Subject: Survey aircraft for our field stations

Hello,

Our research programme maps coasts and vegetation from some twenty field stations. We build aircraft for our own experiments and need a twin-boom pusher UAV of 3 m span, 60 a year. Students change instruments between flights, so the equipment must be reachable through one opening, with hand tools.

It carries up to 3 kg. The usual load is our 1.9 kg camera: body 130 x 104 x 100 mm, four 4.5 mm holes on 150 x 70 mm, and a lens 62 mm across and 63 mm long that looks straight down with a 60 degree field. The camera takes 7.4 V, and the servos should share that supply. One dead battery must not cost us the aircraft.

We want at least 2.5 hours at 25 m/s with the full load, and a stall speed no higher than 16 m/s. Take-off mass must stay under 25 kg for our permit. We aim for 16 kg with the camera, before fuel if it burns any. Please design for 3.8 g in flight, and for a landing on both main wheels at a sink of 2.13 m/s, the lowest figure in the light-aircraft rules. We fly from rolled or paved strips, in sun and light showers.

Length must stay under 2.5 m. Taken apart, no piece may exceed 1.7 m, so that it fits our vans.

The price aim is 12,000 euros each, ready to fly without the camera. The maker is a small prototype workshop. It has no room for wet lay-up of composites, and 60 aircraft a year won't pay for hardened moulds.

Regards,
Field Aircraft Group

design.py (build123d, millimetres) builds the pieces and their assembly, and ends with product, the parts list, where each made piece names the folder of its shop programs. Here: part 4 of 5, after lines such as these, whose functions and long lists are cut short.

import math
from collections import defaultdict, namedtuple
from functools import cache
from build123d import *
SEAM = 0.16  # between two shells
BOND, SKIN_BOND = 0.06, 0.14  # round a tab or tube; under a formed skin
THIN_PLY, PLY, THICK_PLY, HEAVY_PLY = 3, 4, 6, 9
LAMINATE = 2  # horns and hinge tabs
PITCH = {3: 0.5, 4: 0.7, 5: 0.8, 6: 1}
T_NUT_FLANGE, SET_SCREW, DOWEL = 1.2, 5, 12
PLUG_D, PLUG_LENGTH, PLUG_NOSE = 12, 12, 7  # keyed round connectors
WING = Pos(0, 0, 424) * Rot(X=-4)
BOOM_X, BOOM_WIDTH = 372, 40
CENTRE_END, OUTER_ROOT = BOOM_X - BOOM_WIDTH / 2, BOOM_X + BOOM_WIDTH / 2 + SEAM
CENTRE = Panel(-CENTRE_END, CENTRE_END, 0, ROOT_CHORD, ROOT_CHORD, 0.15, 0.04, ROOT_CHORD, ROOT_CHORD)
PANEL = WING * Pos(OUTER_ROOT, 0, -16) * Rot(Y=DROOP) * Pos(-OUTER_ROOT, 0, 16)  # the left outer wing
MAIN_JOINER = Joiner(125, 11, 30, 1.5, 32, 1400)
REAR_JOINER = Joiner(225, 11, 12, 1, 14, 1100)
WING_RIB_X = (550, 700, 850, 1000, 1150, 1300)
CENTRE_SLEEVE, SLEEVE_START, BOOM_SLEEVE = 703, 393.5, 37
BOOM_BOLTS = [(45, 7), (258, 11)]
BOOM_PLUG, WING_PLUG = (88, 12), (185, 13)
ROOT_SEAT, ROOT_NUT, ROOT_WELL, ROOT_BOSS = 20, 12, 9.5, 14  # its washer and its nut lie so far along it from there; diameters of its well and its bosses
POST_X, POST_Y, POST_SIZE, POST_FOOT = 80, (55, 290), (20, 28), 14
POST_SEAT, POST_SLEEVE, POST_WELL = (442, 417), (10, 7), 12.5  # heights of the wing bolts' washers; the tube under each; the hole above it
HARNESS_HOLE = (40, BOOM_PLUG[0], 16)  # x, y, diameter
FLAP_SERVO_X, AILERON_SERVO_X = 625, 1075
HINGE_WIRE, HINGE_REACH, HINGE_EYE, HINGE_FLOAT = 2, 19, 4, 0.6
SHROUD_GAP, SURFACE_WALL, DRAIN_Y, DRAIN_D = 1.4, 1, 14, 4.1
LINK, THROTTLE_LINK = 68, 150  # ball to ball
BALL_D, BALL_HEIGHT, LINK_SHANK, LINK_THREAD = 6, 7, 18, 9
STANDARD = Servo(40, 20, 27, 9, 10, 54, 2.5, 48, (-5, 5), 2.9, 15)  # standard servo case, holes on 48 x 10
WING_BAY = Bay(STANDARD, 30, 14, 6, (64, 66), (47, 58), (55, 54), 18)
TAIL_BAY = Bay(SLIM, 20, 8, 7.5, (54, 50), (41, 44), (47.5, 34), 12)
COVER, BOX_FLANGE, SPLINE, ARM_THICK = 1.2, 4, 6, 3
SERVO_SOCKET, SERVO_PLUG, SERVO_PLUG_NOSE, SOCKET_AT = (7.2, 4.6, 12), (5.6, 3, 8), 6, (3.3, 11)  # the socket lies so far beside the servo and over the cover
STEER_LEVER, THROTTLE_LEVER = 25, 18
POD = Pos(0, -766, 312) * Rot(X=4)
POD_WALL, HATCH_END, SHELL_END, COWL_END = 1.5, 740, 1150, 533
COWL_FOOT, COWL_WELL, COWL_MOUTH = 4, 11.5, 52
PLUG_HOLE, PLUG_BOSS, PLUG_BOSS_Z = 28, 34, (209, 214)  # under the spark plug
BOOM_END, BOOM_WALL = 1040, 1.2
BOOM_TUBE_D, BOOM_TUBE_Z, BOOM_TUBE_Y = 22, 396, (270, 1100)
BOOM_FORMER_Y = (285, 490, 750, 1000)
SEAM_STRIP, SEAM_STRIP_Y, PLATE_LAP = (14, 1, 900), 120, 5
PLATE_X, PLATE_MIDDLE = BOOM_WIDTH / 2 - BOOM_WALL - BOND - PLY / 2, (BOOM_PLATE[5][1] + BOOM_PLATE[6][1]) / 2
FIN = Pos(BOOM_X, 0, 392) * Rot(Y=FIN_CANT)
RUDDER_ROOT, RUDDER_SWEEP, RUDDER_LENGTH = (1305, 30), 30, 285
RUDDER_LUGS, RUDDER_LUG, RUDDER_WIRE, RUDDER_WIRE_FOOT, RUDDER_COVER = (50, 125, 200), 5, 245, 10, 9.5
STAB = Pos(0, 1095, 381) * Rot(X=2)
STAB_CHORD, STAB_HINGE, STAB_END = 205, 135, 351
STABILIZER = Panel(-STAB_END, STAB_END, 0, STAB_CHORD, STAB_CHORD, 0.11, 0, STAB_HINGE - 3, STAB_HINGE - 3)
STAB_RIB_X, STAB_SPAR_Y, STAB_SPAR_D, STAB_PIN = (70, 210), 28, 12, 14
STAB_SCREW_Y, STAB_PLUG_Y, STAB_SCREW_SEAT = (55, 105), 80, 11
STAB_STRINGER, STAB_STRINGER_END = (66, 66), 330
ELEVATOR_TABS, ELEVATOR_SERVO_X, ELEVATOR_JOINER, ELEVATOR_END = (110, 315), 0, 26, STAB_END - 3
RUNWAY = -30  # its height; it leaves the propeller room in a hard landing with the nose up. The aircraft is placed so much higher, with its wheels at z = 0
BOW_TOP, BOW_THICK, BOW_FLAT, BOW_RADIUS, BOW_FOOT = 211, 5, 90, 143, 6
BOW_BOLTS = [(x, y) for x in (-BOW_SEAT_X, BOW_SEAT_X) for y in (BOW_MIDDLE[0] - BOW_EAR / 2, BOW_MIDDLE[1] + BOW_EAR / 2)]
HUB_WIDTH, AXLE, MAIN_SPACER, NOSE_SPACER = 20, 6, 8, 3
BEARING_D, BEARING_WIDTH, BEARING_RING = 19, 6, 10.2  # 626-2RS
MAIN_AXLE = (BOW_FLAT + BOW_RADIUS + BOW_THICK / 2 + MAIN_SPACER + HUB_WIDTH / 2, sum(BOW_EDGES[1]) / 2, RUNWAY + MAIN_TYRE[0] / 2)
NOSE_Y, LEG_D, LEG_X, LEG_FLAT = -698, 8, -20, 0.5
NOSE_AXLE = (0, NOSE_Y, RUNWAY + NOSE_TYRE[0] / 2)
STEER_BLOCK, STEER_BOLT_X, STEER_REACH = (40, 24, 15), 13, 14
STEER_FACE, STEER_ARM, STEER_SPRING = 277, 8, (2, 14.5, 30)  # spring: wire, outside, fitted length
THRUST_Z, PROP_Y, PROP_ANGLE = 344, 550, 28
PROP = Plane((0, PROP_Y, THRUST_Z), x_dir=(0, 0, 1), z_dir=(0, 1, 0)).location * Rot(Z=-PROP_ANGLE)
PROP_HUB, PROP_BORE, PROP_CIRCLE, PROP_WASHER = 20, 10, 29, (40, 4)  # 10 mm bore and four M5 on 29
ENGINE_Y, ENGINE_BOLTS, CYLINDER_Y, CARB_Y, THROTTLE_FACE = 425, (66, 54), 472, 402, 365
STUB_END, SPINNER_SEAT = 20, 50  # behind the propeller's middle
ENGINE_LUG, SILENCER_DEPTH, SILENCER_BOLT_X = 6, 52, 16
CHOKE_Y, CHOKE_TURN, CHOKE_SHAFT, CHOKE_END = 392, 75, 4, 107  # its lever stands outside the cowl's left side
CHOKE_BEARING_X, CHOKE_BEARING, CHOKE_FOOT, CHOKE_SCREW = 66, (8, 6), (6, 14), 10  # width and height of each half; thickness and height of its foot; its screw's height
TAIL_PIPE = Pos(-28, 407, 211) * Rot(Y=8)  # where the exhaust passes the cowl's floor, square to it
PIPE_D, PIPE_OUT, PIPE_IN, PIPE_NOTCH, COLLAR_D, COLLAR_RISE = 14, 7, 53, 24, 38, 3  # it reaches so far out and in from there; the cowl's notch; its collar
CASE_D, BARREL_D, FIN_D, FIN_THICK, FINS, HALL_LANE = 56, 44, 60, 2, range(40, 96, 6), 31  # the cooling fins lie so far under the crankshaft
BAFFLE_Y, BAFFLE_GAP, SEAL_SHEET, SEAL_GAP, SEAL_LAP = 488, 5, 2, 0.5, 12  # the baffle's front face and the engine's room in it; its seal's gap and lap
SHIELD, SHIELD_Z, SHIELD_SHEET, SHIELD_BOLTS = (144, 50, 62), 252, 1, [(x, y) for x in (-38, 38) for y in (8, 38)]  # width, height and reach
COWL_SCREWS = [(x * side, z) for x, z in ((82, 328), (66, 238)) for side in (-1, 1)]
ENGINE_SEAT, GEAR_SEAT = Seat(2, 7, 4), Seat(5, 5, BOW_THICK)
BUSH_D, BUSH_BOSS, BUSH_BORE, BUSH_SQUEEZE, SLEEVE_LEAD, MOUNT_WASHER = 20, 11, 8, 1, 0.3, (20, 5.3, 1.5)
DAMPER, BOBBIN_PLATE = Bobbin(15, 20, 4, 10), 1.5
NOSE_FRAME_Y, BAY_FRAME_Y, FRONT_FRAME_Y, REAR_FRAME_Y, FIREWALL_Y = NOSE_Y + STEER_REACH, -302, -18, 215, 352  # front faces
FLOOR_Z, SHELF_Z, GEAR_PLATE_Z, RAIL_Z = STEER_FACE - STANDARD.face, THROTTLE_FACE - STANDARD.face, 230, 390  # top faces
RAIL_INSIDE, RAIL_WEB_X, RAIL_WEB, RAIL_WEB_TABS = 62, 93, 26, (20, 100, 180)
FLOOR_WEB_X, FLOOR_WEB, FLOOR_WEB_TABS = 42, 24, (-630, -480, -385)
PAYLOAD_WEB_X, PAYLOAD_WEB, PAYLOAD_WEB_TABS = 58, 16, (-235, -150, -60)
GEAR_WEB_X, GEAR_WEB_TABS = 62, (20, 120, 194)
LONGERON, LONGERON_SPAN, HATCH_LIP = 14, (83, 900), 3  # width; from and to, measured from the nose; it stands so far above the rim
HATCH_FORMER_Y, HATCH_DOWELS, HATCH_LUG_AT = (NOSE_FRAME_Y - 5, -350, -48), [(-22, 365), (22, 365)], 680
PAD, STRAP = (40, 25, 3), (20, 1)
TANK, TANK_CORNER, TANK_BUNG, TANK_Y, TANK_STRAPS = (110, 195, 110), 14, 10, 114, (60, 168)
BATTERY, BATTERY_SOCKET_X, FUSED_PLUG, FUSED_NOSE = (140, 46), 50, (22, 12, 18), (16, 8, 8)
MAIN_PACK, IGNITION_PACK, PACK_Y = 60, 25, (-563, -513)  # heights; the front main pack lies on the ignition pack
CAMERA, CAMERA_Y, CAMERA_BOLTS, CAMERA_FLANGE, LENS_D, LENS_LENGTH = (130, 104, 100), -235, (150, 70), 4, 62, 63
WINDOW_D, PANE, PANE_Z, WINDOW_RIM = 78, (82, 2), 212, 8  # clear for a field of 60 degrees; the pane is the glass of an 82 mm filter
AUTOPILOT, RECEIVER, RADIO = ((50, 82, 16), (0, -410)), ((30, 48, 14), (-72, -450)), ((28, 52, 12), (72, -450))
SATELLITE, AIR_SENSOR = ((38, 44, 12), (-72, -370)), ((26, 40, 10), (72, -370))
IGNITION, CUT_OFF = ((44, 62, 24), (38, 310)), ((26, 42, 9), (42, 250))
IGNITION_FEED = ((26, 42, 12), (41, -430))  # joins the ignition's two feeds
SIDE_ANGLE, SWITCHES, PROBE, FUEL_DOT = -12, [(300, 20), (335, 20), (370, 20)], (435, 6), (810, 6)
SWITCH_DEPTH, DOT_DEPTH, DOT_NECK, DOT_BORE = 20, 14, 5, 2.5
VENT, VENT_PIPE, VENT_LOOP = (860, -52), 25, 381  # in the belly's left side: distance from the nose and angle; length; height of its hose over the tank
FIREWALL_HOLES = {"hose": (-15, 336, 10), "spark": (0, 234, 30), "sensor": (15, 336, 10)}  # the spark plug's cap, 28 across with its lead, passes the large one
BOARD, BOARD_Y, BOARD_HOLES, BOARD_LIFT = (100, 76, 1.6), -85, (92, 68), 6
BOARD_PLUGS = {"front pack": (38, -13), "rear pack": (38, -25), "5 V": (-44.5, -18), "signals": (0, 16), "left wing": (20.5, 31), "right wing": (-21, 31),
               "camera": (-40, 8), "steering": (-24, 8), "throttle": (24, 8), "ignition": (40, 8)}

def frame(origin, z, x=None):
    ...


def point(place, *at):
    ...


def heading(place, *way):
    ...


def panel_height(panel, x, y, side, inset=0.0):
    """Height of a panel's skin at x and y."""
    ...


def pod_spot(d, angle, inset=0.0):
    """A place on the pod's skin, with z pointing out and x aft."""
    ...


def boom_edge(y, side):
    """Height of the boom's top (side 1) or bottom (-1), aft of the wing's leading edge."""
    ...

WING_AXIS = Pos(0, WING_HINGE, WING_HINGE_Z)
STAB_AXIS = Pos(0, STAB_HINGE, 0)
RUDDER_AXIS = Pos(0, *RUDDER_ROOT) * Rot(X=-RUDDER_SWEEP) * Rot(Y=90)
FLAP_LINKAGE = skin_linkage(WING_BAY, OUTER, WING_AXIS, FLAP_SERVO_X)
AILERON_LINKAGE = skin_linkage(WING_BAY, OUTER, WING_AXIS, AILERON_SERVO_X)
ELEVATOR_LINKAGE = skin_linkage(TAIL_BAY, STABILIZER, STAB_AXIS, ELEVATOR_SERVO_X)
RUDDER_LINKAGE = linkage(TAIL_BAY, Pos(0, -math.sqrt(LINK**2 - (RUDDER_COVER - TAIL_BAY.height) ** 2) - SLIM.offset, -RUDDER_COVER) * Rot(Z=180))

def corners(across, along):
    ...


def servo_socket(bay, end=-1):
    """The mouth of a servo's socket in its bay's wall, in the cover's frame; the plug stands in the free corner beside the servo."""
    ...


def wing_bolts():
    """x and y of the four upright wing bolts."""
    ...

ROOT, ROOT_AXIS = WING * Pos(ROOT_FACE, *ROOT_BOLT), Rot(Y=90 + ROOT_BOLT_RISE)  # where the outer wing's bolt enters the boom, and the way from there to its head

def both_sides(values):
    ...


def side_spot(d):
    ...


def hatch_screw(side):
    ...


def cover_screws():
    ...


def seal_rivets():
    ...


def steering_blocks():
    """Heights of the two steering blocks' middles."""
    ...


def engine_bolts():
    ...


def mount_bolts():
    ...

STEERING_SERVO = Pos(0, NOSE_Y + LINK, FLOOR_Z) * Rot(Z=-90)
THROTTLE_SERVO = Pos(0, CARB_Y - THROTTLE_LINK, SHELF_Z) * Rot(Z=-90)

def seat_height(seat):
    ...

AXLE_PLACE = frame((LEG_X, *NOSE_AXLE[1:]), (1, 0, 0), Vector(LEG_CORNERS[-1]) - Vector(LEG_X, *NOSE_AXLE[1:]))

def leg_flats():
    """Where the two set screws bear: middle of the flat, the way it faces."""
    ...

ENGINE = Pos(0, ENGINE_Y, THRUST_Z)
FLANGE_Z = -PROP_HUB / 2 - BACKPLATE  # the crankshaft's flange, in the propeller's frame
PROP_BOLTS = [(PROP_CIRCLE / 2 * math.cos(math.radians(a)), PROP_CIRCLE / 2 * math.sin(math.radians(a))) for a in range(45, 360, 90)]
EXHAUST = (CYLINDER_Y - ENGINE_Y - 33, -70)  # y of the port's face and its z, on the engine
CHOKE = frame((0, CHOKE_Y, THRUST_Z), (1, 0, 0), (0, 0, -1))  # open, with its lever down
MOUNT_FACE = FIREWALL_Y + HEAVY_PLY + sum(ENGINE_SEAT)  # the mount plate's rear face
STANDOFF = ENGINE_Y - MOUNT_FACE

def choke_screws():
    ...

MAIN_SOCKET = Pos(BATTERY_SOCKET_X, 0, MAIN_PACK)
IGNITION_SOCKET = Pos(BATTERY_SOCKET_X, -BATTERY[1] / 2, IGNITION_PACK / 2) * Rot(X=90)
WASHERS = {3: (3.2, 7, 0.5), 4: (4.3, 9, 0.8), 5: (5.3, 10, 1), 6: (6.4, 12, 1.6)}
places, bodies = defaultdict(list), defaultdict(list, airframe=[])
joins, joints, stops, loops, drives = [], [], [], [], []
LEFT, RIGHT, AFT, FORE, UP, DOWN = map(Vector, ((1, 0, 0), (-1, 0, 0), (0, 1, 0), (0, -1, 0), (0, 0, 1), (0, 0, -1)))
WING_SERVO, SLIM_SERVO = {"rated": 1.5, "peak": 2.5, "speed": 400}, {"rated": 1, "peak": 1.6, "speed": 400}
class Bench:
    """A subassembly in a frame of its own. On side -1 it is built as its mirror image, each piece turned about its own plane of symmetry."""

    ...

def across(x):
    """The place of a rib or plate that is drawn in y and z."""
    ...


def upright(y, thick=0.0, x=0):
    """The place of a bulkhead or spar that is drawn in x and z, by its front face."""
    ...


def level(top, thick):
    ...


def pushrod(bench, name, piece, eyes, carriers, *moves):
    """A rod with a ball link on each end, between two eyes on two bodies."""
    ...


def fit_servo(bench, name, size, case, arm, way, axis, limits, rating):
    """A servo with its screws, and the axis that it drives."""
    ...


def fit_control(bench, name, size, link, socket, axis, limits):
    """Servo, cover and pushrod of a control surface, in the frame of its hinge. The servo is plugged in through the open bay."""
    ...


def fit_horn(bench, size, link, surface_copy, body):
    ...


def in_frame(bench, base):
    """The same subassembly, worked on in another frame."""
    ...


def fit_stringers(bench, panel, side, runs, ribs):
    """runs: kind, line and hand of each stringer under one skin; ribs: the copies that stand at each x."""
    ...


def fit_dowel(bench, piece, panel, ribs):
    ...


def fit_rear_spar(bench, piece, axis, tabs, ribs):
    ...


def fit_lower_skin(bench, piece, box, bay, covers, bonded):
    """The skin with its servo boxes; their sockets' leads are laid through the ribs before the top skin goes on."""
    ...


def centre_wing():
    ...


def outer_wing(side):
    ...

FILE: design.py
def tail_boom(side):
    name = "left" if side > 0 else "right"
    boom = Bench(f"{name} boom", side=side)
    spine, formers = boom.put("Boom tube", frame((BOOM_X, BOOM_TUBE_Y[0], BOOM_TUBE_Z), AFT)), []
    for number, y in enumerate(BOOM_FORMER_Y, 1):
        formers += boom.put(f"Boom former {number}", upright(y, x=BOOM_X), way=AFT, travel=BOOM_TUBE_Y[1] - y + 5, even="z", glue=spine)
    plates, strips, shells = [], [], []
    for face, out, connector, at in (("outer", LEFT, "Socket", WING_PLUG), ("inner", RIGHT, "Plug", BOOM_PLUG)):
        plates += boom.put(f"Boom {face} plate", across(BOOM_X + out.X * PLATE_X), way=out, even="z", glue=formers[:2])
        boom.put(connector, WING * frame((BOOM_X + out.X * BOOM_WIDTH / 2, *at), out, UP), even="y", glue=plates[-1:])
        if face == "outer":
            block, nut = boom.put("Nut block", ROOT, way=RIGHT, even="y", glue=plates), ROOT * ROOT_AXIS * Pos(0, 0, -ROOT_NUT) * Rot(X=180)
            boom.put("Lock nut M4", nut, way=heading(nut, *LEFT), travel=14, glue=block)
    for piece, joiner in (("Boom sleeve", MAIN_JOINER), ("Boom rear sleeve", REAR_JOINER)):
        boom.put(piece, WING * frame((BOOM_X - BOOM_SLEEVE / 2, joiner.y, joiner.z), LEFT), travel=BOOM_WIDTH, glue=plates)
    for edge in (1, -1):
        start, end = (Vector(BOOM_X, y, boom_edge(y, edge)) for y in (SEAM_STRIP_Y, BOOM_END))
        strips += boom.put("Seam strip", frame(start, end - start, RIGHT * edge), way=UP * edge, glue=formers)
    for face, out, plate in zip(("outer", "inner"), (LEFT, RIGHT), plates):
        shells += boom.put(f"{boom.hand} boom {face} shell", Pos(BOOM_X, 0, 0), way=out, travel=40, glue=formers + [plate] + strips + shells)
    fin = boom.put(f"{boom.hand} fin", FIN, way=AFT, travel=70, glue=spine + shells)
    boom.put("Fin skid", FIN, way=heading(FIN, *DOWN), glue=fin)
    if side > 0:
        boom.put("Socket", STAB * frame((STAB_END, STAB_PLUG_Y, 0), RIGHT, UP), glue=fin)
    hinge, rudder = in_frame(boom, FIN * RUDDER_AXIS), f"{name} rudder"
    fit_horn(hinge, "Tail", RUDDER_LINKAGE, hinge.put(f"{boom.hand} rudder", Location(), way=AFT, body=rudder), rudder)
    hinge.put("Rudder hinge wire", frame((RUDDER_WIRE_FOOT, 0, 0), RIGHT), travel=RUDDER_LENGTH + 15, glue=fin)
    mouth = RUDDER_LINKAGE.cover * servo_socket(TAIL_BAY)
    socket = hinge.slip("Servo socket", mouth, heading(mouth, *UP) * (SERVO_SOCKET[2] + 1.5), heading(RUDDER_LINKAGE.cover, *DOWN) * 30, glue=fin)
    fit_control(hinge, rudder, "Tail", RUDDER_LINKAGE, socket, RIGHT * side, [-25, 25])
    return boom


def stabilizer():
    tail, ribs = Bench("stabilizer", STAB), []
    spar = tail.put("Stabilizer spar", frame((-STAB_END - STAB_PIN, STAB_SPAR_Y, 0), LEFT))
    for side in (1, -1):
        ribs += tail.put("Stabilizer rib", *(across(side * x) for x in STAB_RIB_X), way=LEFT * side, travel=STAB_END, glue=spar)
    rear = fit_rear_spar(tail, "Stabilizer rear spar", STAB_AXIS, both_sides(ELEVATOR_TABS), ribs)
    crossing = dict(zip([side * x for side in (1, -1) for x in STAB_RIB_X], ribs))
    above = fit_stringers(tail, STABILIZER, 1, [("Stabilizer", STAB_STRINGER, 1)], crossing)
    below = fit_stringers(tail, STABILIZER, -1, [("Tail", STAB_STRINGER, hand) for hand in (1, -1)], crossing)
    dowel = fit_dowel(tail, "Stabilizer nose dowel", STABILIZER, ribs)
    for side in (1, -1):
        end = tail.put("Stabilizer end rib", across(side * (STABILIZER.tip - THICK_PLY / 2)), way=LEFT * side, travel=25, glue=spar + rear)
        tail.put("T-nut M3", *(frame((side * (STABILIZER.tip - THICK_PLY), y, 0), RIGHT * side) for y in STAB_SCREW_Y), press=end)
        if side > 0:
            tail.put("Plug", frame((STABILIZER.tip, STAB_PLUG_Y, 0), LEFT, UP), glue=end)
        ribs = ribs + end
    lower, sockets = fit_lower_skin(tail, "Stabilizer bottom skin", "Elevator servo box", TAIL_BAY, [STAB_AXIS * ELEVATOR_LINKAGE.cover], ribs + rear + dowel + below)
    tail.put("Stabilizer top skin", Location(), travel=30, glue=ribs + rear + dowel + above + lower)
    hinge = in_frame(tail, STAB_AXIS)
    elevator = hinge.aside("elevator halves")
    right = elevator.put("Right elevator", Location(), body="elevator")
    joiner = elevator.put("Elevator joiner", frame((-ELEVATOR_JOINER / 2, DRAIN_Y, 0), LEFT), body="elevator", glue=right)
    elevator.put("Left elevator", Location(), way=LEFT, body="elevator", glue=right + joiner)
    fit_horn(elevator, "Tail", ELEVATOR_LINKAGE, right, "elevator")
    hinge.fit(elevator, AFT * 30)
    hinge.put("Elevator hinge wire", frame((HINGE_FLOAT / 2 - STAB_END, 0, 0), LEFT), travel=2 * STAB_END + STAB_PIN)
    fit_control(hinge, "elevator", "Tail", ELEVATOR_LINKAGE, sockets[0], LEFT, [-20, 30])
    return tail


def fit_bobbins(bench, name, bobbin, feet):
    """Rubber bobbins that stand on these places, each with one stud through what it stands on."""
    for foot in feet:
        ends = (foot, foot * Pos(0, 0, bobbin.height) * Rot(X=180))
        unit = [bench.stand(name, foot * Pos(0, 0, BOBBIN_PLATE)), *(bench.stand(f"{name} stud", end) for end in ends)]
        bench.step(unit, heading(foot, *UP), bobbin.stud + 5)


def fit_seated(bench, group, plate, bush, sleeve_piece, seat, feet):
    """Puts bushes and sleeves in a group's plate, and bolts it to the plywood at these places."""
    group.put(bush, *(foot * Pos(0, 0, seat.flange + seat.rubber) * Rot(X=180) for foot in feet), travel=10, press=plate)
    group.put(bush, *(foot * Pos(0, 0, sum(seat)) for foot in feet), travel=10, press=plate)
    group.put(sleeve_piece, *feet, way=heading(feet[0], *DOWN), travel=25)
    bench.fit(group, heading(feet[0], *UP) * 30)
    for piece, lift in (("Mount washer", 0), ("Screw M5x35", MOUNT_WASHER[2])):
        bench.put(piece, *(foot * Pos(0, 0, seat_height(seat) + lift) for foot in feet), travel=40)


def fit_engine_mount(pod):
    mount, front = pod.aside("engine mount"), MOUNT_FACE - ENGINE_SEAT.plate
    plate = mount.put("Mount plate", upright(front, ENGINE_SEAT.plate))
    for piece, y, way in (("Engine standoff", ENGINE_Y - STANDOFF / 2, AFT), ("Screw M5x16", front, FORE)):
        mount.put(piece, *(frame((x, y, z), way) for x, z in engine_bolts()))
    fit_seated(pod, mount, plate, "Isolator", "Mount sleeve", ENGINE_SEAT, [frame((x, FIREWALL_Y + HEAVY_PLY, z), AFT) for x, z in mount_bolts()])


def pod_frame():
    """The plywood skeleton, stacked on its tabs from the firewall forward; with it, what is bonded to both shell and saddle, and what to the shell alone."""
    pod = Bench("pod frame")
    firewall = pod.put("Firewall", upright(FIREWALL_Y, HEAVY_PLY))
    pod.put("T-nut M4", *(frame((x, FIREWALL_Y, z), FORE) for x, z in COWL_SCREWS), press=firewall)
    pod.put("T-nut M3", *(frame((x, FIREWALL_Y, SHIELD_Z + y), FORE) for x, y in SHIELD_BOLTS), press=firewall)
    rear = FIREWALL_Y + HEAVY_PLY
    for name, (x, z, _) in FIREWALL_HOLES.items():
        pod.put("Spark grommet" if name == "spark" else "Small grommet", frame((x, rear, z), AFT), press=firewall)
    shield = frame((0, rear, SHIELD_Z), AFT, RIGHT)
    pod.put("Heat shield", shield, travel=30)
    pod.put("Screw M3x14", *(shield * Pos(x, y, SHIELD_SHEET) for x, y in SHIELD_BOLTS), travel=70)
    pod.put("T-nut M5", *(frame((x, FIREWALL_Y, z), FORE) for x, z in mount_bolts()), press=firewall)
    fit_engine_mount(pod)
    shelf = pod.put("Throttle shelf", level(SHELF_Z, PLY), way=FORE, glue=firewall)
    pod.put("Servo mount", THROTTLE_SERVO * Pos(0, 0, -PLY), way=DOWN, glue=shelf)
    rails = pod.put("Wing plate", *(level(RAIL_Z, THICK_PLY) * Rot(Y=turn) for turn in (0, 180)), way=FORE, glue=firewall)
    rear = pod.put("Rear bulkhead", upright(REAR_FRAME_Y, THICK_PLY), way=FORE, travel=REAR_FRAME_Y + 30, glue=shelf + rails)
    for side, rail in zip((1, -1), rails):
        pod.put("T-nut M6", *(frame((side * x, y, RAIL_Z - THICK_PLY), DOWN) for x, y in wing_bolts()[::2]), press=[rail])
        pod.put("Wing plate web", across(side * RAIL_WEB_X), way=DOWN, glue=[rail, *rear])
    box = pod.aside("gear box")
    gear = box.put("Gear plate", level(GEAR_PLATE_Z, HEAVY_PLY), glue=rear)
    box.put("T-nut M5", *(Pos(x, y, GEAR_PLATE_Z) for x, y in BOW_BOLTS), press=gear)
    webs = box.put("Gear web", *map(across, both_sides([GEAR_WEB_X])), way=UP, glue=gear + rear)
    tank = box.put("Tank floor", level(FLOOR_Z, PLY), glue=rear + webs)
    pod.fit(box, FORE * 20)
    front = pod.put("Front bulkhead", upright(FRONT_FRAME_Y, THICK_PLY), glue=gear + webs + tank + rails)
    floor = pod.put("Payload floor", level(FLOOR_Z, PLY), way=FORE, glue=front)
    pod.put("T-nut M3", *(frame((x, BOARD_Y + y, FLOOR_Z - PLY), DOWN) for x, y in corners(*BOARD_HOLES)), press=floor)
    pod.put("T-nut M4", *(frame((x, CAMERA_Y + y, FLOOR_Z - PLY), DOWN) for x, y in corners(*CAMERA_BOLTS)), press=floor)
    webs = pod.put("Payload web", *map(across, both_sides([PAYLOAD_WEB_X])), way=DOWN, travel=8, glue=floor + front)
    bay = pod.put("Bay bulkhead", upright(BAY_FRAME_Y, PLY), glue=floor + webs)
    tray = pod.put("Equipment tray", level(FLOOR_Z, PLY), way=FORE, glue=bay)
    pod.put("Floor web", *map(across, both_sides([FLOOR_WEB_X])), way=DOWN, travel=8, glue=tray + bay)
    pod.put("Servo mount", STEERING_SERVO * Pos(0, 0, -PLY), way=DOWN, glue=tray)
    nose = pod.put("Nose bulkhead", upright(NOSE_FRAME_Y, THICK_PLY), glue=tray)
    rim = []
    for side in (1, -1):
        longeron = pod.put("Longeron", POD * level(HATCH_LIP, HEAVY_PLY) * Rot(Y=90 - side * 90), way=LEFT * side, glue=front + bay + nose)
        seat = hatch_screw(side) * Pos(0, 0, -POD_WALL - BOND)
        lug = pod.put("Hatch lug", seat, way=LEFT * side, glue=longeron)
        pod.put("Insert M3", seat, press=lug)
        rim += longeron + lug
    pod.put("Steering block", *(Pos(0, NOSE_Y, z) for z in steering_blocks()), way=FORE)
    bolts, back = [(x, z) for x in both_sides([STEER_BOLT_X]) for z in steering_blocks()], NOSE_FRAME_Y + THICK_PLY
    for piece, y, way, travel in (("Screw M4x40", NOSE_FRAME_Y - STEER_BLOCK[1], FORE, 45), ("Washer M4", back, AFT, 11), ("Lock nut M4", back + WASHERS[4][2], AFT, 10)):
        pod.put(piece, *(frame((x, y, z), way) for x, z in bolts), travel=travel)
    for piece in ("Steering arm", "Leg spring"):
        pod.put(piece, Pos(0, NOSE_Y, STEER_FACE), way=FORE, travel=30, body="nose leg")
    return pod, firewall + front + rails + rim[::2], rear + bay + nose + tray + floor + rim[1::2]


def fit_wheel(bench, name, kind, centre, on="airframe"):
    """A wheel on two sealed 626-2RS bearings, with a spacer between their inner rings."""
    wheel, inner = bench.aside(f"{name} unit", frame(centre, LEFT, AFT)), on if on != "airframe" else None
    hub_copy = wheel.put(f"{kind} hub", Location(), body=name)
    for way in (UP, DOWN):
        seat = frame(way * (HUB_WIDTH / 2 - BEARING_WIDTH), way)
        wheel.step([wheel.stand("Bearing outer ring", seat, name, press=hub_copy), wheel.stand("Bearing inner ring", seat, inner)], way, 10)
        if way is UP:
            wheel.put("Wheel spacer", Pos(0, 0, -MAIN_SPACER / 2), way=DOWN, body=inner)
    wheel.put(f"{kind} tyre", Location(), travel=30, body=name, glue=hub_copy)
    bench.fit(wheel, LEFT * 30)
    bench.hinge(name, name, centre, LEFT, on)


def fit_nose_gear(pod):
    leg = "nose leg"
    pod.put("Nose leg", Location(), way=DOWN, travel=110, body=leg)
    pod.put("Axle block", AXLE_PLACE, way=heading(AXLE_PLACE, *RIGHT), travel=30, body=leg)
    for at, way in leg_flats():
        pod.put("Set screw", frame(at + way * SET_SCREW, way), travel=45, body=leg)
    pod.put("Nose spacer", frame(Vector(NOSE_AXLE) + RIGHT * HUB_WIDTH / 2, RIGHT), way=LEFT, body=leg)
    fit_wheel(pod, "nose wheel", "Nose", NOSE_AXLE, leg)
    pod.put("Screw M6x35", frame(Vector(NOSE_AXLE) + LEFT * HUB_WIDTH / 2, LEFT), travel=40, body=leg)
    arm = Pos(0, NOSE_Y + LINK, STEER_FACE)
    fit_servo(pod, "steering", "Steering", STEERING_SERVO, arm, UP, UP, [-30, 30], {**WING_SERVO, "speed": 300})
    pod.hinge("nose leg", leg, (0, NOSE_Y, STEER_FACE), UP)
    for name, x in (("left steering", STEER_LEVER), ("right steering", -STEER_LEVER)):
        eyes = (arm * Pos(x, 0, 0), Pos(x, NOSE_Y, STEER_FACE))
        pushrod(pod, name, "Pushrod", eyes, ("steering arm", leg), AFT * 30, UP * 60)
        pod.put("Screw M3x10", eyes[0] * Pos(0, 0, BALL_HEIGHT), travel=12, body="steering arm")
        pod.put("Screw M3x14", eyes[1] * Pos(0, 0, BALL_HEIGHT), travel=70, body=leg)


def fit_main_gear(pod):
    bow = pod.aside("main gear")
    feet = [frame((x, y, GEAR_PLATE_Z - HEAVY_PLY), DOWN) for x, y in BOW_BOLTS]
    fit_seated(pod, bow, bow.put("Gear bow", Location()), "Gear bush", "Gear spacer", GEAR_SEAT, feet)
    for side in (1, -1):
        leg, axle = Bench(pod.name, side=side), Vector(MAIN_AXLE)
        leg.steps = pod.steps
        leg.put("Wheel spacer", frame(axle + RIGHT * (HUB_WIDTH / 2 + MAIN_SPACER), LEFT))
        fit_wheel(leg, f"{leg.hand.lower()} wheel", "Main", axle)
        leg.put("Screw M6x45", frame(axle + LEFT * HUB_WIDTH / 2, LEFT), travel=50)
        leg.put("Lock nut M6", frame(axle + RIGHT * (HUB_WIDTH / 2 + MAIN_SPACER + BOW_THICK), RIGHT))


def fit_engine(pod):
    arm, lever = (Pos(0, y, THROTTLE_FACE) * Rot(Z=180) for y in (CARB_Y - THROTTLE_LINK, CARB_Y))
    fit_servo(pod, "throttle", "Throttle", THROTTLE_SERVO, arm, UP, UP, [-37.5, 37.5], {**WING_SERVO, "speed": 300})
    pod.hinge("throttle lever", "throttle lever", lever.position, UP)
    eyes = [place * Pos(THROTTLE_LEVER, 0, 0) for place in (arm, lever)]
    pushrod(pod, "throttle", "Throttle rod", eyes, ("throttle arm", "throttle lever"), AFT * THROTTLE_LINK)
    engine = Bench("power unit")
    moving = (("Crankshaft", PROP, "propeller"), ("Throttle lever", lever, "throttle lever"), ("Choke lever", CHOKE, "choke"))
    parts = engine.step([engine.stand("Engine", ENGINE), *(engine.stand(*part) for part in moving)], UP, 0)
    pod.hinge("choke", "choke", CHOKE.position, LEFT, limits=[0, CHOKE_TURN], holds_by=[parts[-1], parts[0]])
    stops.extend({"joint": "choke", "at": turn, "between": [parts[-1], parts[0]]} for turn in (0, CHOKE_TURN))
    silencer = engine.put("Silencer", ENGINE, way=DOWN, travel=30)
    engine.put("Pipe collar", TAIL_PIPE * Pos(0, 0, COLLAR_RISE), way=heading(TAIL_PIPE, *DOWN), press=silencer)
    engine.put("Screw M5x60", *(ENGINE * frame((x, EXHAUST[0] - SILENCER_DEPTH, EXHAUST[1]), FORE) for x in both_sides([SILENCER_BOLT_X])), travel=65)
    pod.fit(engine, AFT * 80)
    pod.put("Screw M5x20", *(frame((x, ENGINE_Y + ENGINE_LUG, z), AFT) for x, z in engine_bolts()), travel=25)
    for turn, way in ((180, DOWN), (0, UP)):
        pod.slip("Choke bearing", Pos(CHOKE_BEARING_X, CHOKE_Y, THRUST_Z) * Rot(Y=turn), way * 2.5, AFT * 40)
    pod.put("Screw M3x10", *(frame((x, MOUNT_FACE + CHOKE_FOOT[0], z), AFT) for x, z in choke_screws()), travel=30)
    for eye, body in zip(eyes, ("throttle arm", "throttle lever")):
        pod.put("Screw M3x10", eye * Pos(0, 0, BALL_HEIGHT), travel=12, body=body)
    pod.hinge("propeller", "propeller", PROP.position, AFT)
    drives.append({"joint": "propeller", "by": parts[:2], "rated": 3, "peak": 3.5, "speed": 8500 * 6})


def fit_padded(pod, piece, at, pads, floor, turn=0, straps=(), on=None, strapped=False):
    """A unit on pads of foam tape, on a floor or on another unit; the heavy ones are strapped down as well."""
    place = Pos(*at)
    foam = pod.put("Foam pad", *(place * Pos(x, y, 0) * Rot(Z=turn) for x, y in pads), glue=on or [floor])
    unit_copy = pod.put(piece, place * Pos(0, 0, PAD[2]), travel=140, glue=[] if straps or strapped else foam)
    for strap_piece, spot in straps:
        pod.steps.append({"put": [pod.stand(strap_piece, place * Pos(0, 0, PAD[2]) * spot, tie=unit_copy + (on or []) + [floor])], "in_place": "wound"})
    return unit_copy


def packs():
    """Where the ignition pack and the two main packs stand."""
    front, rear = PACK_Y
    return Pos(0, front, FLOOR_Z + PAD[2]), Pos(0, front, FLOOR_Z + IGNITION_PACK + 2 * PAD[2]), Pos(0, rear, FLOOR_Z + PAD[2])


def fit_equipment(pod, shell):
    (low, front, rear), floor, pads = packs(), "Equipment tray-1", [(x, 0) for x in both_sides([BATTERY[0] / 3])]
    under = fit_padded(pod, "Ignition battery", point(low, 0, 0, -PAD[2]), pads, floor, strapped=True)
    pod.put("Ignition battery plug", low * IGNITION_SOCKET, travel=10, press=under)
    for place, on, band in ((front, under, ("Ignition battery strap", front.inverse() * low * Rot(Z=90))), (rear, None, ("Main battery strap", Rot(Z=90)))):
        pack = fit_padded(pod, "Main battery", point(place, 0, 0, -PAD[2]), pads, floor, straps=[band], on=on)
        pod.put("Main battery plug", place * MAIN_SOCKET, press=pack)
    feet = [Pos(x, CAMERA_Y + y, FLOOR_Z) for x, y in corners(*CAMERA_BOLTS)]
    fit_bobbins(pod, "Camera damper", DAMPER, feet)
    pod.put("Survey camera", Pos(0, CAMERA_Y, FLOOR_Z + DAMPER.height), travel=140)
    pod.put("Lock nut M4", *(foot * Pos(0, 0, DAMPER.height + CAMERA_FLANGE) for foot in feet))
    posts = [Pos(x, BOARD_Y + y, FLOOR_Z) for x, y in corners(*BOARD_HOLES)]
    pod.put("Board spacer", *posts)
    pod.put("Power board", Pos(0, BOARD_Y, FLOOR_Z + BOARD_LIFT))
    pod.put("Screw M3x14", *(post * Pos(0, 0, BOARD_LIFT + BOARD[2]) for post in posts))
    fit_padded(pod, "Autopilot", (*AUTOPILOT[1], FLOOR_Z), [(0, y) for y in both_sides([AUTOPILOT[0][1] / 4])], "Equipment tray-1")
    for piece, (_, at) in (("Receiver", RECEIVER), ("Telemetry radio", RADIO), ("Satellite receiver", SATELLITE), ("Air speed sensor", AIR_SENSOR), ("Ignition feed", IGNITION_FEED)):
        fit_padded(pod, piece, (*at, FLOOR_Z), [(0, 0)], "Equipment tray-1", 90)
    for piece, (_, at), straps in (("Ignition box", IGNITION, [("Ignition box strap", Location())]), ("Ignition cut off", CUT_OFF, [])):
        fit_padded(pod, piece, (*at, SHELF_Z), [(0, 0)], "Throttle shelf-1", 90, straps)
    bands = [y - TANK_Y for y in TANK_STRAPS]
    fit_padded(pod, "Fuel tank", (0, TANK_Y, FLOOR_Z), [(0, y) for y in bands], "Tank floor-1", straps=[("Tank strap", Pos(0, y, 0)) for y in bands])
    for piece, spots, held in (("Switch", SWITCHES, "snap"), ("Pitot probe", [PROBE], "glue"), ("Fuel dot", [FUEL_DOT], "glue")):
        for d, _ in spots:
            pod.put(piece, side_spot(d), travel=25, **{held: shell})
    pod.put("Filler plug", side_spot(FUEL_DOT[0]) * Pos(0, 0, 2), press=["Fuel dot-1"])
    pod.put("Vent pipe", pod_spot(*VENT), glue=shell)


def cowl():
    hood = Bench("cowl")
    skin_copy = hood.put("Cowl", Location())
    wall = hood.aside("baffle")
    sheets = wall.put("Baffle", upright(BAFFLE_Y, LAMINATE), glue=skin_copy) + wall.put("Baffle seal", upright(BAFFLE_Y - SEAL_SHEET, SEAL_SHEET))
    wall.put("Rivet", *(frame((x, BAFFLE_Y - SEAL_SHEET, z), FORE) for x, z in seal_rivets()), stake=sheets)
    hood.fit(wall, FORE * 120)
    hood.put("Blanking plug", frame((0, CYLINDER_Y, PLUG_BOSS_Z[0]), DOWN), snap=skin_copy)
    for spot in cover_screws():
        hood.put("Insert M3", spot * Pos(0, 0, -POD_WALL - 2 * BOND), travel=10, press=skin_copy)
    return hood


def hatch():
    lid = Bench("hatch", POD * Pos(0, 0, SEAM) * POD.inverse())
    top, below = lid.put("Hatch", POD), heading(POD, *DOWN)
    nose = lid.aside("hatch nose")
    former = nose.put("Hatch nose former", upright(HATCH_FORMER_Y[0], PLY), glue=top)
    nose.put("Dowel", *(frame((x, HATCH_FORMER_Y[0], z - SEAM), AFT) for x, z in HATCH_DOWELS), glue=former)
    lid.fit(nose, below * 90)
    for piece, y in zip(("Hatch middle former", "Hatch rear former"), HATCH_FORMER_Y[1:]):
        lid.put(piece, upright(y, PLY), way=below, travel=150, glue=top)
    return lid


def over_wing_bolt(x, y):
    """The place on the centre wing's top skin above the bolt at this x and this y of the chord."""
    up = heading(WING.inverse(), *UP)
    y += up.Y / up.Z * panel_height(CENTRE, 0, y, 1)
    slope = (panel_height(CENTRE, 0, y + 1, 1) - panel_height(CENTRE, 0, y - 1, 1)) / 2
    return WING * frame((x, y, panel_height(CENTRE, 0, y, 1)), (0, -slope, 1))

def aircraft():
    plane = Bench("aircraft")
    skeleton, to_both, to_shell = pod_frame()
    shell, above = plane.put("Pod shell", POD, glue=to_both + to_shell), heading(POD, *UP)
    seat = plane.put("Window frame", Pos(0, CAMERA_Y, PANE_Z), glue=shell)
    plane.put("Window pane", Pos(0, CAMERA_Y, PANE_Z), glue=seat)
    plane.fit(skeleton, above * 200)
    fit_nose_gear(plane)
    fit_main_gear(plane)
    fit_engine(plane)
    fit_equipment(plane, shell)
    plane.put("Wing saddle", Location(), way=above, travel=100, glue=shell + to_both)
    plane.fit(cowl(), AFT * 200)
    plane.put("Screw M4x16", *(frame((x, FIREWALL_Y + HEAVY_PLY + COWL_FOOT, z), AFT) for x, z in COWL_SCREWS), travel=190)
    for piece, z in (("Backplate", FLANGE_Z), ("Propeller", 0), ("Prop washer", PROP_HUB / 2)):
        plane.put(piece, PROP * Pos(0, 0, z), travel=40, body="propeller")
    plane.put("Screw M5x40", *(PROP * Pos(x, y, PROP_HUB / 2 + PROP_WASHER[1]) for x, y in PROP_BOLTS), travel=45, body="propeller")
    plane.put("Spinner", PROP * Pos(0, 0, -PROP_HUB / 2), travel=40, body="propeller")
    plane.put("Screw M5x40", PROP * Pos(0, 0, SPINNER_SEAT), travel=60, body="propeller")
    plane.fit(centre_wing(), AFT * 45, UP * 80)
    for piece, seat, bolts in zip(("Screw M6x65", "Screw M6x40"), POST_SEAT, (wing_bolts()[:2], wing_bolts()[2:])):
        plane.put("Washer M6", *(Pos(x, y, seat) for x, y in bolts))
        plane.put(piece, *(Pos(x, y, seat + WASHERS[6][2]) for x, y in bolts), travel=80)
    plane.put("Bolt patch", *(over_wing_bolt(x, y) for y in POST_Y for x in both_sides([POST_X])), way=UP, glue=["Centre top skin-1"])
    plane.put("Main joiner", WING * Pos(0, MAIN_JOINER.y, MAIN_JOINER.z), way=LEFT, travel=MAIN_JOINER.length)
    plane.put("Rear joiner", WING * frame((-REAR_JOINER.length / 2, REAR_JOINER.y, REAR_JOINER.z), LEFT), travel=REAR_JOINER.length)
    for side in (1, -1):
        plane.fit(tail_boom(side), LEFT * side * 400)
        for piece, lift in (("Washer M5", 0), ("Screw M5x16", WASHERS[5][2])):
            plane.put(piece, *(WING * frame((side * (BOOM_X - PLATE_X + PLY / 2 + lift), *at), LEFT * side) for at in BOOM_BOLTS), travel=55)
        if side > 0:
            plane.fit(stabilizer(), RIGHT * 25)
        for piece, lift in (("Washer M3", 0), ("Screw M3x40", WASHERS[3][2])):
            plane.put(piece, *(STAB * frame((side * (BOOM_X + STAB_SCREW_SEAT + lift), y, 0), LEFT * side) for y in STAB_SCREW_Y), travel=50)
    for side in (1, -1):
        plane.fit(outer_wing(side), LEFT * side * 350)
        field = Bench(plane.name, ROOT * ROOT_AXIS, side)
        field.steps = plane.steps
        field.put("Washer M4", Pos(0, 0, ROOT_SEAT), travel=50)
        field.put("Screw M4x40", Pos(0, 0, ROOT_SEAT + WASHERS[4][2]), travel=90)
    plane.put("Cowl cover", Location(), travel=80)
    for spot in cover_screws():
        plane.put("Hatch screw", spot, travel=10)
    plane.fit(hatch(), FORE * 9, above * 150)
    for side in (1, -1):
        plane.put("Hatch screw", hatch_screw(side), travel=10)
    return plane.steps


def copies(piece, shape):
    return [place * shape for place in places[piece]]


# Leads and hoses


def cable(d, finish, *route):
    """Straight runs between these corners, with bends of 3.5 diameters' radius."""
    route = [Vector(corner) - (0, 0, RUNWAY) for corner in route]
    runs = [(b - a).normalized() for a, b in zip(route, route[1:])]
    through = [(route[0], runs[0])]
    for corner, into, out in zip(route[1:-1], runs, runs[1:]):
        back = 3.5 * d * math.tan(math.radians(into.get_angle(out)) / 2)
        through += [(corner - into * back, into), (corner + out * back, out)]
    return {"d": d, "finish": finish, "through": [["airframe", at, way] for at, way in (*through, (route[-1], runs[-1]))]}


def risen(at, height):
    """A lead's end, and the corner straight above it."""
    return [Vector(at), Vector(at[0], at[1], height)]


def from_board(plug, height):
    x, y = BOARD_PLUGS[plug]
    return risen((x, BOARD_Y + y, FLOOR_Z + BOARD_LIFT + BOARD[2]), height)


def from_lid(box, height, x=0, y=0):
    size, at = box
    return risen((at[0] + x, at[1] + y, FLOOR_Z + PAD[2] + size[2]), height)


def from_fitting(spot, depth, run=22, along=0, up=0):
    """The inner end of a fitting in the pod's skin, and the corner beyond it."""
    return [point(spot, along, up, -depth - out) for out in (0, run)]


def from_socket(place, bay, run):
    """Where the harness leaves a servo's socket, and the corner beyond it."""
    return [point(place * servo_socket(bay), 0, 0, -SERVO_SOCKET[2] - out) for out in (0, run)]


def servo_lead(place, bay):
    """A flat lead of three cores, from a servo's end round to its plug. The spare length that lets the cover come off is folded in the same corner"""
    x, y, (tail_x, tail_y, z) = bay.shift - bay.servo.below + 2, -bay.servo.length / 2, point(servo_socket(bay), 0, 0, SERVO_PLUG[2])
    return [point(place, *at) for at in ((x, y, 4.3), (x, y - 3.6, 4.3), (tail_x + 4.6, y - 3.6, 3.6), (tail_x + 4.6, tail_y, z), (tail_x, tail_y, z))]


def pod_cables():
    red, black, fuel = "red plastic", "black plastic", "yellow plastic"
    bung, turn, shelf, lid = TANK_Y - TANK[1] / 2 - TANK_BUNG, FRONT_FRAME_Y + THICK_PLY, SHELF_Z + PAD[2] + 4, 365
    (hose_x, hose_z, _), (spark_x, spark_z, _), (hall_x, hall_z, _) = FIREWALL_HOLES.values()
    (box_x, box_y), (cut_x, cut_y), (camera_back, camera_front) = IGNITION[1], CUT_OFF[1], (CAMERA_Y + y for y in both_sides([CAMERA[1] / 2]))
    box_side, cut_side, hall_y = box_x + IGNITION[0][0] / 2, cut_x + CUT_OFF[0][0] / 2, PROP_Y + FLANGE_Z - 28
    (_, feed_length, feed_height), (feed_x, feed_y) = IGNITION_FEED
    feed_z = FLOOR_Z + PAD[2] + feed_height / 2
    steering, throttle = (place.position.Y + STANDARD.offset + STANDARD.length / 2 for place in (STEERING_SERVO, THROTTLE_SERVO))
    low, front, rear = (point(place * socket, FUSED_PLUG[0] / 2, 0, FUSED_PLUG[2] / 2) for place, socket in zip(packs(), (IGNITION_SOCKET, MAIN_SOCKET, MAIN_SOCKET)))
    into = [from_fitting(side_spot(d), SWITCH_DEPTH, run, 0, 4.5)[::-1] for (d, _), run in zip(SWITCHES, (18, 26, 42))]
    out = [from_fitting(side_spot(d), SWITCH_DEPTH, run, 0, -4.5) for (d, _), run in zip(SWITCHES, (42, 36, 28))]
    vent, ahead, behind = from_fitting(pod_spot(*VENT), DOT_DEPTH, 10)[::-1], BAY_FRAME_Y - 10, camera_back + 12  # where leads turn to pass the camera
    leads = [
        cable(4, red, low, (76, low.Y, low.Z), (80, -483, low.Z), (feed_x, -483, feed_z), (feed_x, feed_y - feed_length / 2, feed_z)),
        cable(3, red, *from_board("ignition", 284), (95, -130, 284), (95, ahead, 284), (feed_x, -335, feed_z), (feed_x, feed_y + feed_length / 2, feed_z)),
        cable(3, red, *from_lid(IGNITION_FEED, 318, 7, 12), *into[0]),
        cable(6, red, front, (88, front.Y, front.Z), (88, -500, front.Z), *into[1]),
        cable(6, red, rear, (84, rear.Y, rear.Z), (84, -475, rear.Z), (58, -435, rear.Z), *into[2]),
        cable(6, red, *out[1], (66, -385, 301), (90, ahead, 305), (90, behind, 305), (20, behind + 20, 325), *from_board("front pack", 335)[::-1]),
        cable(6, red, *out[2], (99, ahead, 305), (99, behind + 30, 305), *from_board("rear pack", 310)[::-1]),
        cable(3, red, *out[0], (56, -385, 302), (88, ahead, 296), (88, -60, 296), (88, -30, 302), (88, cut_y + 10, 302), (88, cut_y + 10, shelf), (cut_side, cut_y + 10, shelf)),
        cable(3, red, (cut_x, cut_y + CUT_OFF[0][1] / 2, shelf), (cut_x, box_y - IGNITION[0][1] / 2, shelf)),
        cable(5, black, (box_side, box_y + 16, lid), (80, box_y + 16, lid), (80, box_y + 16, 290), (spark_x, box_y + 4, spark_z), (spark_x, CYLINDER_Y - 9, spark_z)),
        cable(2.5, black, (22, hall_y, hall_z), (HALL_LANE, hall_y, hall_z), (HALL_LANE, 395, hall_z), (hall_x, 372, hall_z), (hall_x, 340, hall_z), (36, box_y - 16, 326),
              (76, box_y - 16, 326), (76, box_y - 16, lid), (box_side, box_y - 16, lid)),
        cable(4, black, *from_board("signals", 300), (-20, behind + 10, 300), (-88, behind, 300), (-88, ahead, 300), *from_lid(AUTOPILOT, 300, 4, 31)[::-1]),
        cable(3, red, *from_board("5 V", 294), (-94, behind + 10, 294), (-94, ahead, 294), *from_lid(AUTOPILOT, 294, -5, 31)[::-1]),
        cable(2.5, black, *from_lid(AUTOPILOT, 294, -5, -18.5), *from_lid(RECEIVER, 294, 0, 15)[::-1]),
        cable(2.5, black, *from_lid(AUTOPILOT, 294, 5, -18.5), *from_lid(RADIO, 294)[::-1]),
        cable(2.5, black, *from_lid(AUTOPILOT, 294, -5, 6), *from_lid(SATELLITE, 294, 12, -12)[::-1]),
        cable(2.5, black, *from_lid(AUTOPILOT, 294, 5, 6), *from_lid(AIR_SENSOR, 294)[::-1]),
        cable(2.5, black, *from_lid(AUTOPILOT, 310, -5, 18.5), (-5, camera_front, 310)),
        cable(2.5, black, *from_lid(AUTOPILOT, 291, 5, 18.5), (88, ahead, 291), (88, -120, 291), (84, -100, 291), (84, -60, 302), (84, cut_y - 10, 302), (84, cut_y - 10, shelf), (cut_side, cut_y - 10, shelf)),
        cable(3, red, *from_board("camera", 312), (-40, camera_back, 312)),
        cable(2.5, black, *from_board("steering", 286), (-76, -60, 286), (-76, -60, 236), (-56, -140, 228), (-56, -500, 228), (-15, -545, 226), (0, steering + 22, 240), (0, steering, 240)),
        cable(2.5, black, *from_board("throttle", 296), (84, -24, 296), (84, 230, 296), (40, throttle + 14, 310), (0, throttle + 14, 328), (0, throttle, 328)),
        cable(5, fuel, (-9, bung, 314), (-9, turn, 314), (-70, turn, 314), (-70, 270, 314), (hose_x, 330, hose_z), (hose_x, CARB_Y - 18, hose_z)),
        cable(5, fuel, (9, bung, 314), (9, turn, 314), (66, turn, 314), *from_fitting(side_spot(FUEL_DOT[0]), DOT_DEPTH)[::-1]),
        cable(5, fuel, (0, bung, 329), (0, turn, 329), (0, turn, VENT_LOOP), (0, 200, VENT_LOOP), (45, 200, VENT_LOOP), (45, 150, VENT_LOOP), (74, 110, VENT_LOOP), (74, vent[0].Y, 256), *vent),
        cable(4, "clear", *from_fitting(side_spot(PROBE[0]), DOT_DEPTH, 16), (84, -350, 322), *from_lid(AIR_SENSOR, 322, 7, -16)[::-1]),
    ]
    for side, plug in ((1, "left wing"), (-1, "right wing")):
        x, y, _ = HARNESS_HOLE
        inside = [point(WING, side * at, y, z) for at, z in ((x, -34), (x, BOOM_PLUG[1]), (CENTRE_END - PLUG_LENGTH, BOOM_PLUG[1]))]
        leads.append(cable(5, black, *from_board(plug, inside[0].Z), (side * x, 10, inside[0].Z), *inside))
    return leads


def side_cables(side):
    """From the centre wing's socket through one boom to its fin and its outer wing."""
    (in_y, in_z), (out_y, out_z) = BOOM_PLUG, WING_PLUG
    plug, socket = BOOM_X - BOOM_WIDTH / 2 + PLUG_LENGTH, BOOM_X + BOOM_WIDTH / 2 - PLUG_LENGTH

    def down_the_boom(shift):
        start = [point(WING, *at) for at in ((plug, in_y + shift, in_z - 2), (BOOM_X + 3, in_y + shift, in_z - 2), (BOOM_X + 3, in_y + 14, -16))]
        return [*start, *((BOOM_X + shift, y, BOOM_TUBE_Z + 2) for y in (BOOM_TUBE_Y[0] - 20, BOOM_TUBE_Y[1] + 58))]

    over_the_joiner = ((plug, in_y, in_z + 2), (BOOM_X + 4, in_y, in_z + 2), (BOOM_X + 4, 110, 36), (BOOM_X - 4, 155, 36), (BOOM_X - 4, out_y, out_z), (socket, out_y, out_z))
    rudder, elevator = FIN * RUDDER_AXIS * RUDDER_LINKAGE.cover, STAB * STAB_AXIS * ELEVATOR_LINKAGE.cover
    routes = [(3, [point(WING, *at) for at in over_the_joiner]), (2.5, [*down_the_boom(-2), *from_socket(rudder, TAIL_BAY, 22)[::-1]]), (1, servo_lead(rudder, TAIL_BAY))]
    for link, x, lane in ((FLAP_LINKAGE, FLAP_SERVO_X, -7), (AILERON_LINKAGE, AILERON_SERVO_X, -12)):
        start, cover = [point(WING, OUTER_ROOT + PLUG_LENGTH + run, out_y + lane / 4, out_z) for run in (0, 20)], PANEL * WING_AXIS * link.cover
        run = [point(PANEL, at, out_y + lane, out_z) for at in (WING_RIB_X[0] - 60, x + 55)]
        routes += [(2.5, [*start, *run, *from_socket(cover, WING_BAY, 20)[::-1]]), (1, servo_lead(cover, WING_BAY))]
    if side > 0:
        routes.append((2.5, [*down_the_boom(2), *(point(STAB, STAB_END + PLUG_LENGTH + run, STAB_PLUG_Y, 0) for run in (13, 0))]))
        run = [point(STAB, x, STAB_PLUG_Y, 0) for x in (STABILIZER.tip - PLUG_LENGTH, STAB_RIB_X[0] - 10)]
        routes += [(2.5, [*run, *from_socket(elevator, TAIL_BAY, 10)[::-1]]), (1, servo_lead(elevator, TAIL_BAY))]
    return [cable(d, "black plastic", *((side * x, y, z) for x, y, z in route)) for d, route in routes]


# Bill of materials


def made(material, finish, *names):
    return {name: {"folder": name.lower().replace(" ", "_"), "material": material, "finish": finish} for name in names}


def bought(name, grams, material, finish, **more):
    return {"bought": name, "grams": grams, "material": material, "finish": finish, **more}


def tapped(d, start, end):
    return {"male": False, "d": d, "pitch": PITCH[d], "from": start, "to": end}


def handed(*names):
    return [f"{hand} {name}" for name in names for hand in ("Left", "Right")]


def servo_arm(name, grams, eyes):
    return bought(name, grams, "aluminium 6061-T6", "aluminium", threads=[tapped(3, (x, 0, 0), (x, 0, -ARM_THICK)) for x in eyes])


def bobbin_unit(piece, name, bobbin, material, rubber_grams, stud_grams):
    thread = {"male": True, "d": bobbin.thread, "pitch": PITCH[bobbin.thread], "from": (0, 0, 0), "to": (0, 0, -bobbin.stud)}
    return {piece: bought(name, rubber_grams, material, "black rubber"), f"{piece} stud": bought(name, stud_grams, "steel DC01", "zinc steel", threads=[thread])}


def pine(name, section, length):
    return bought(f"pine {name} x {length:g}", round(0.0005 * section * length, 1), "pine", "pine")
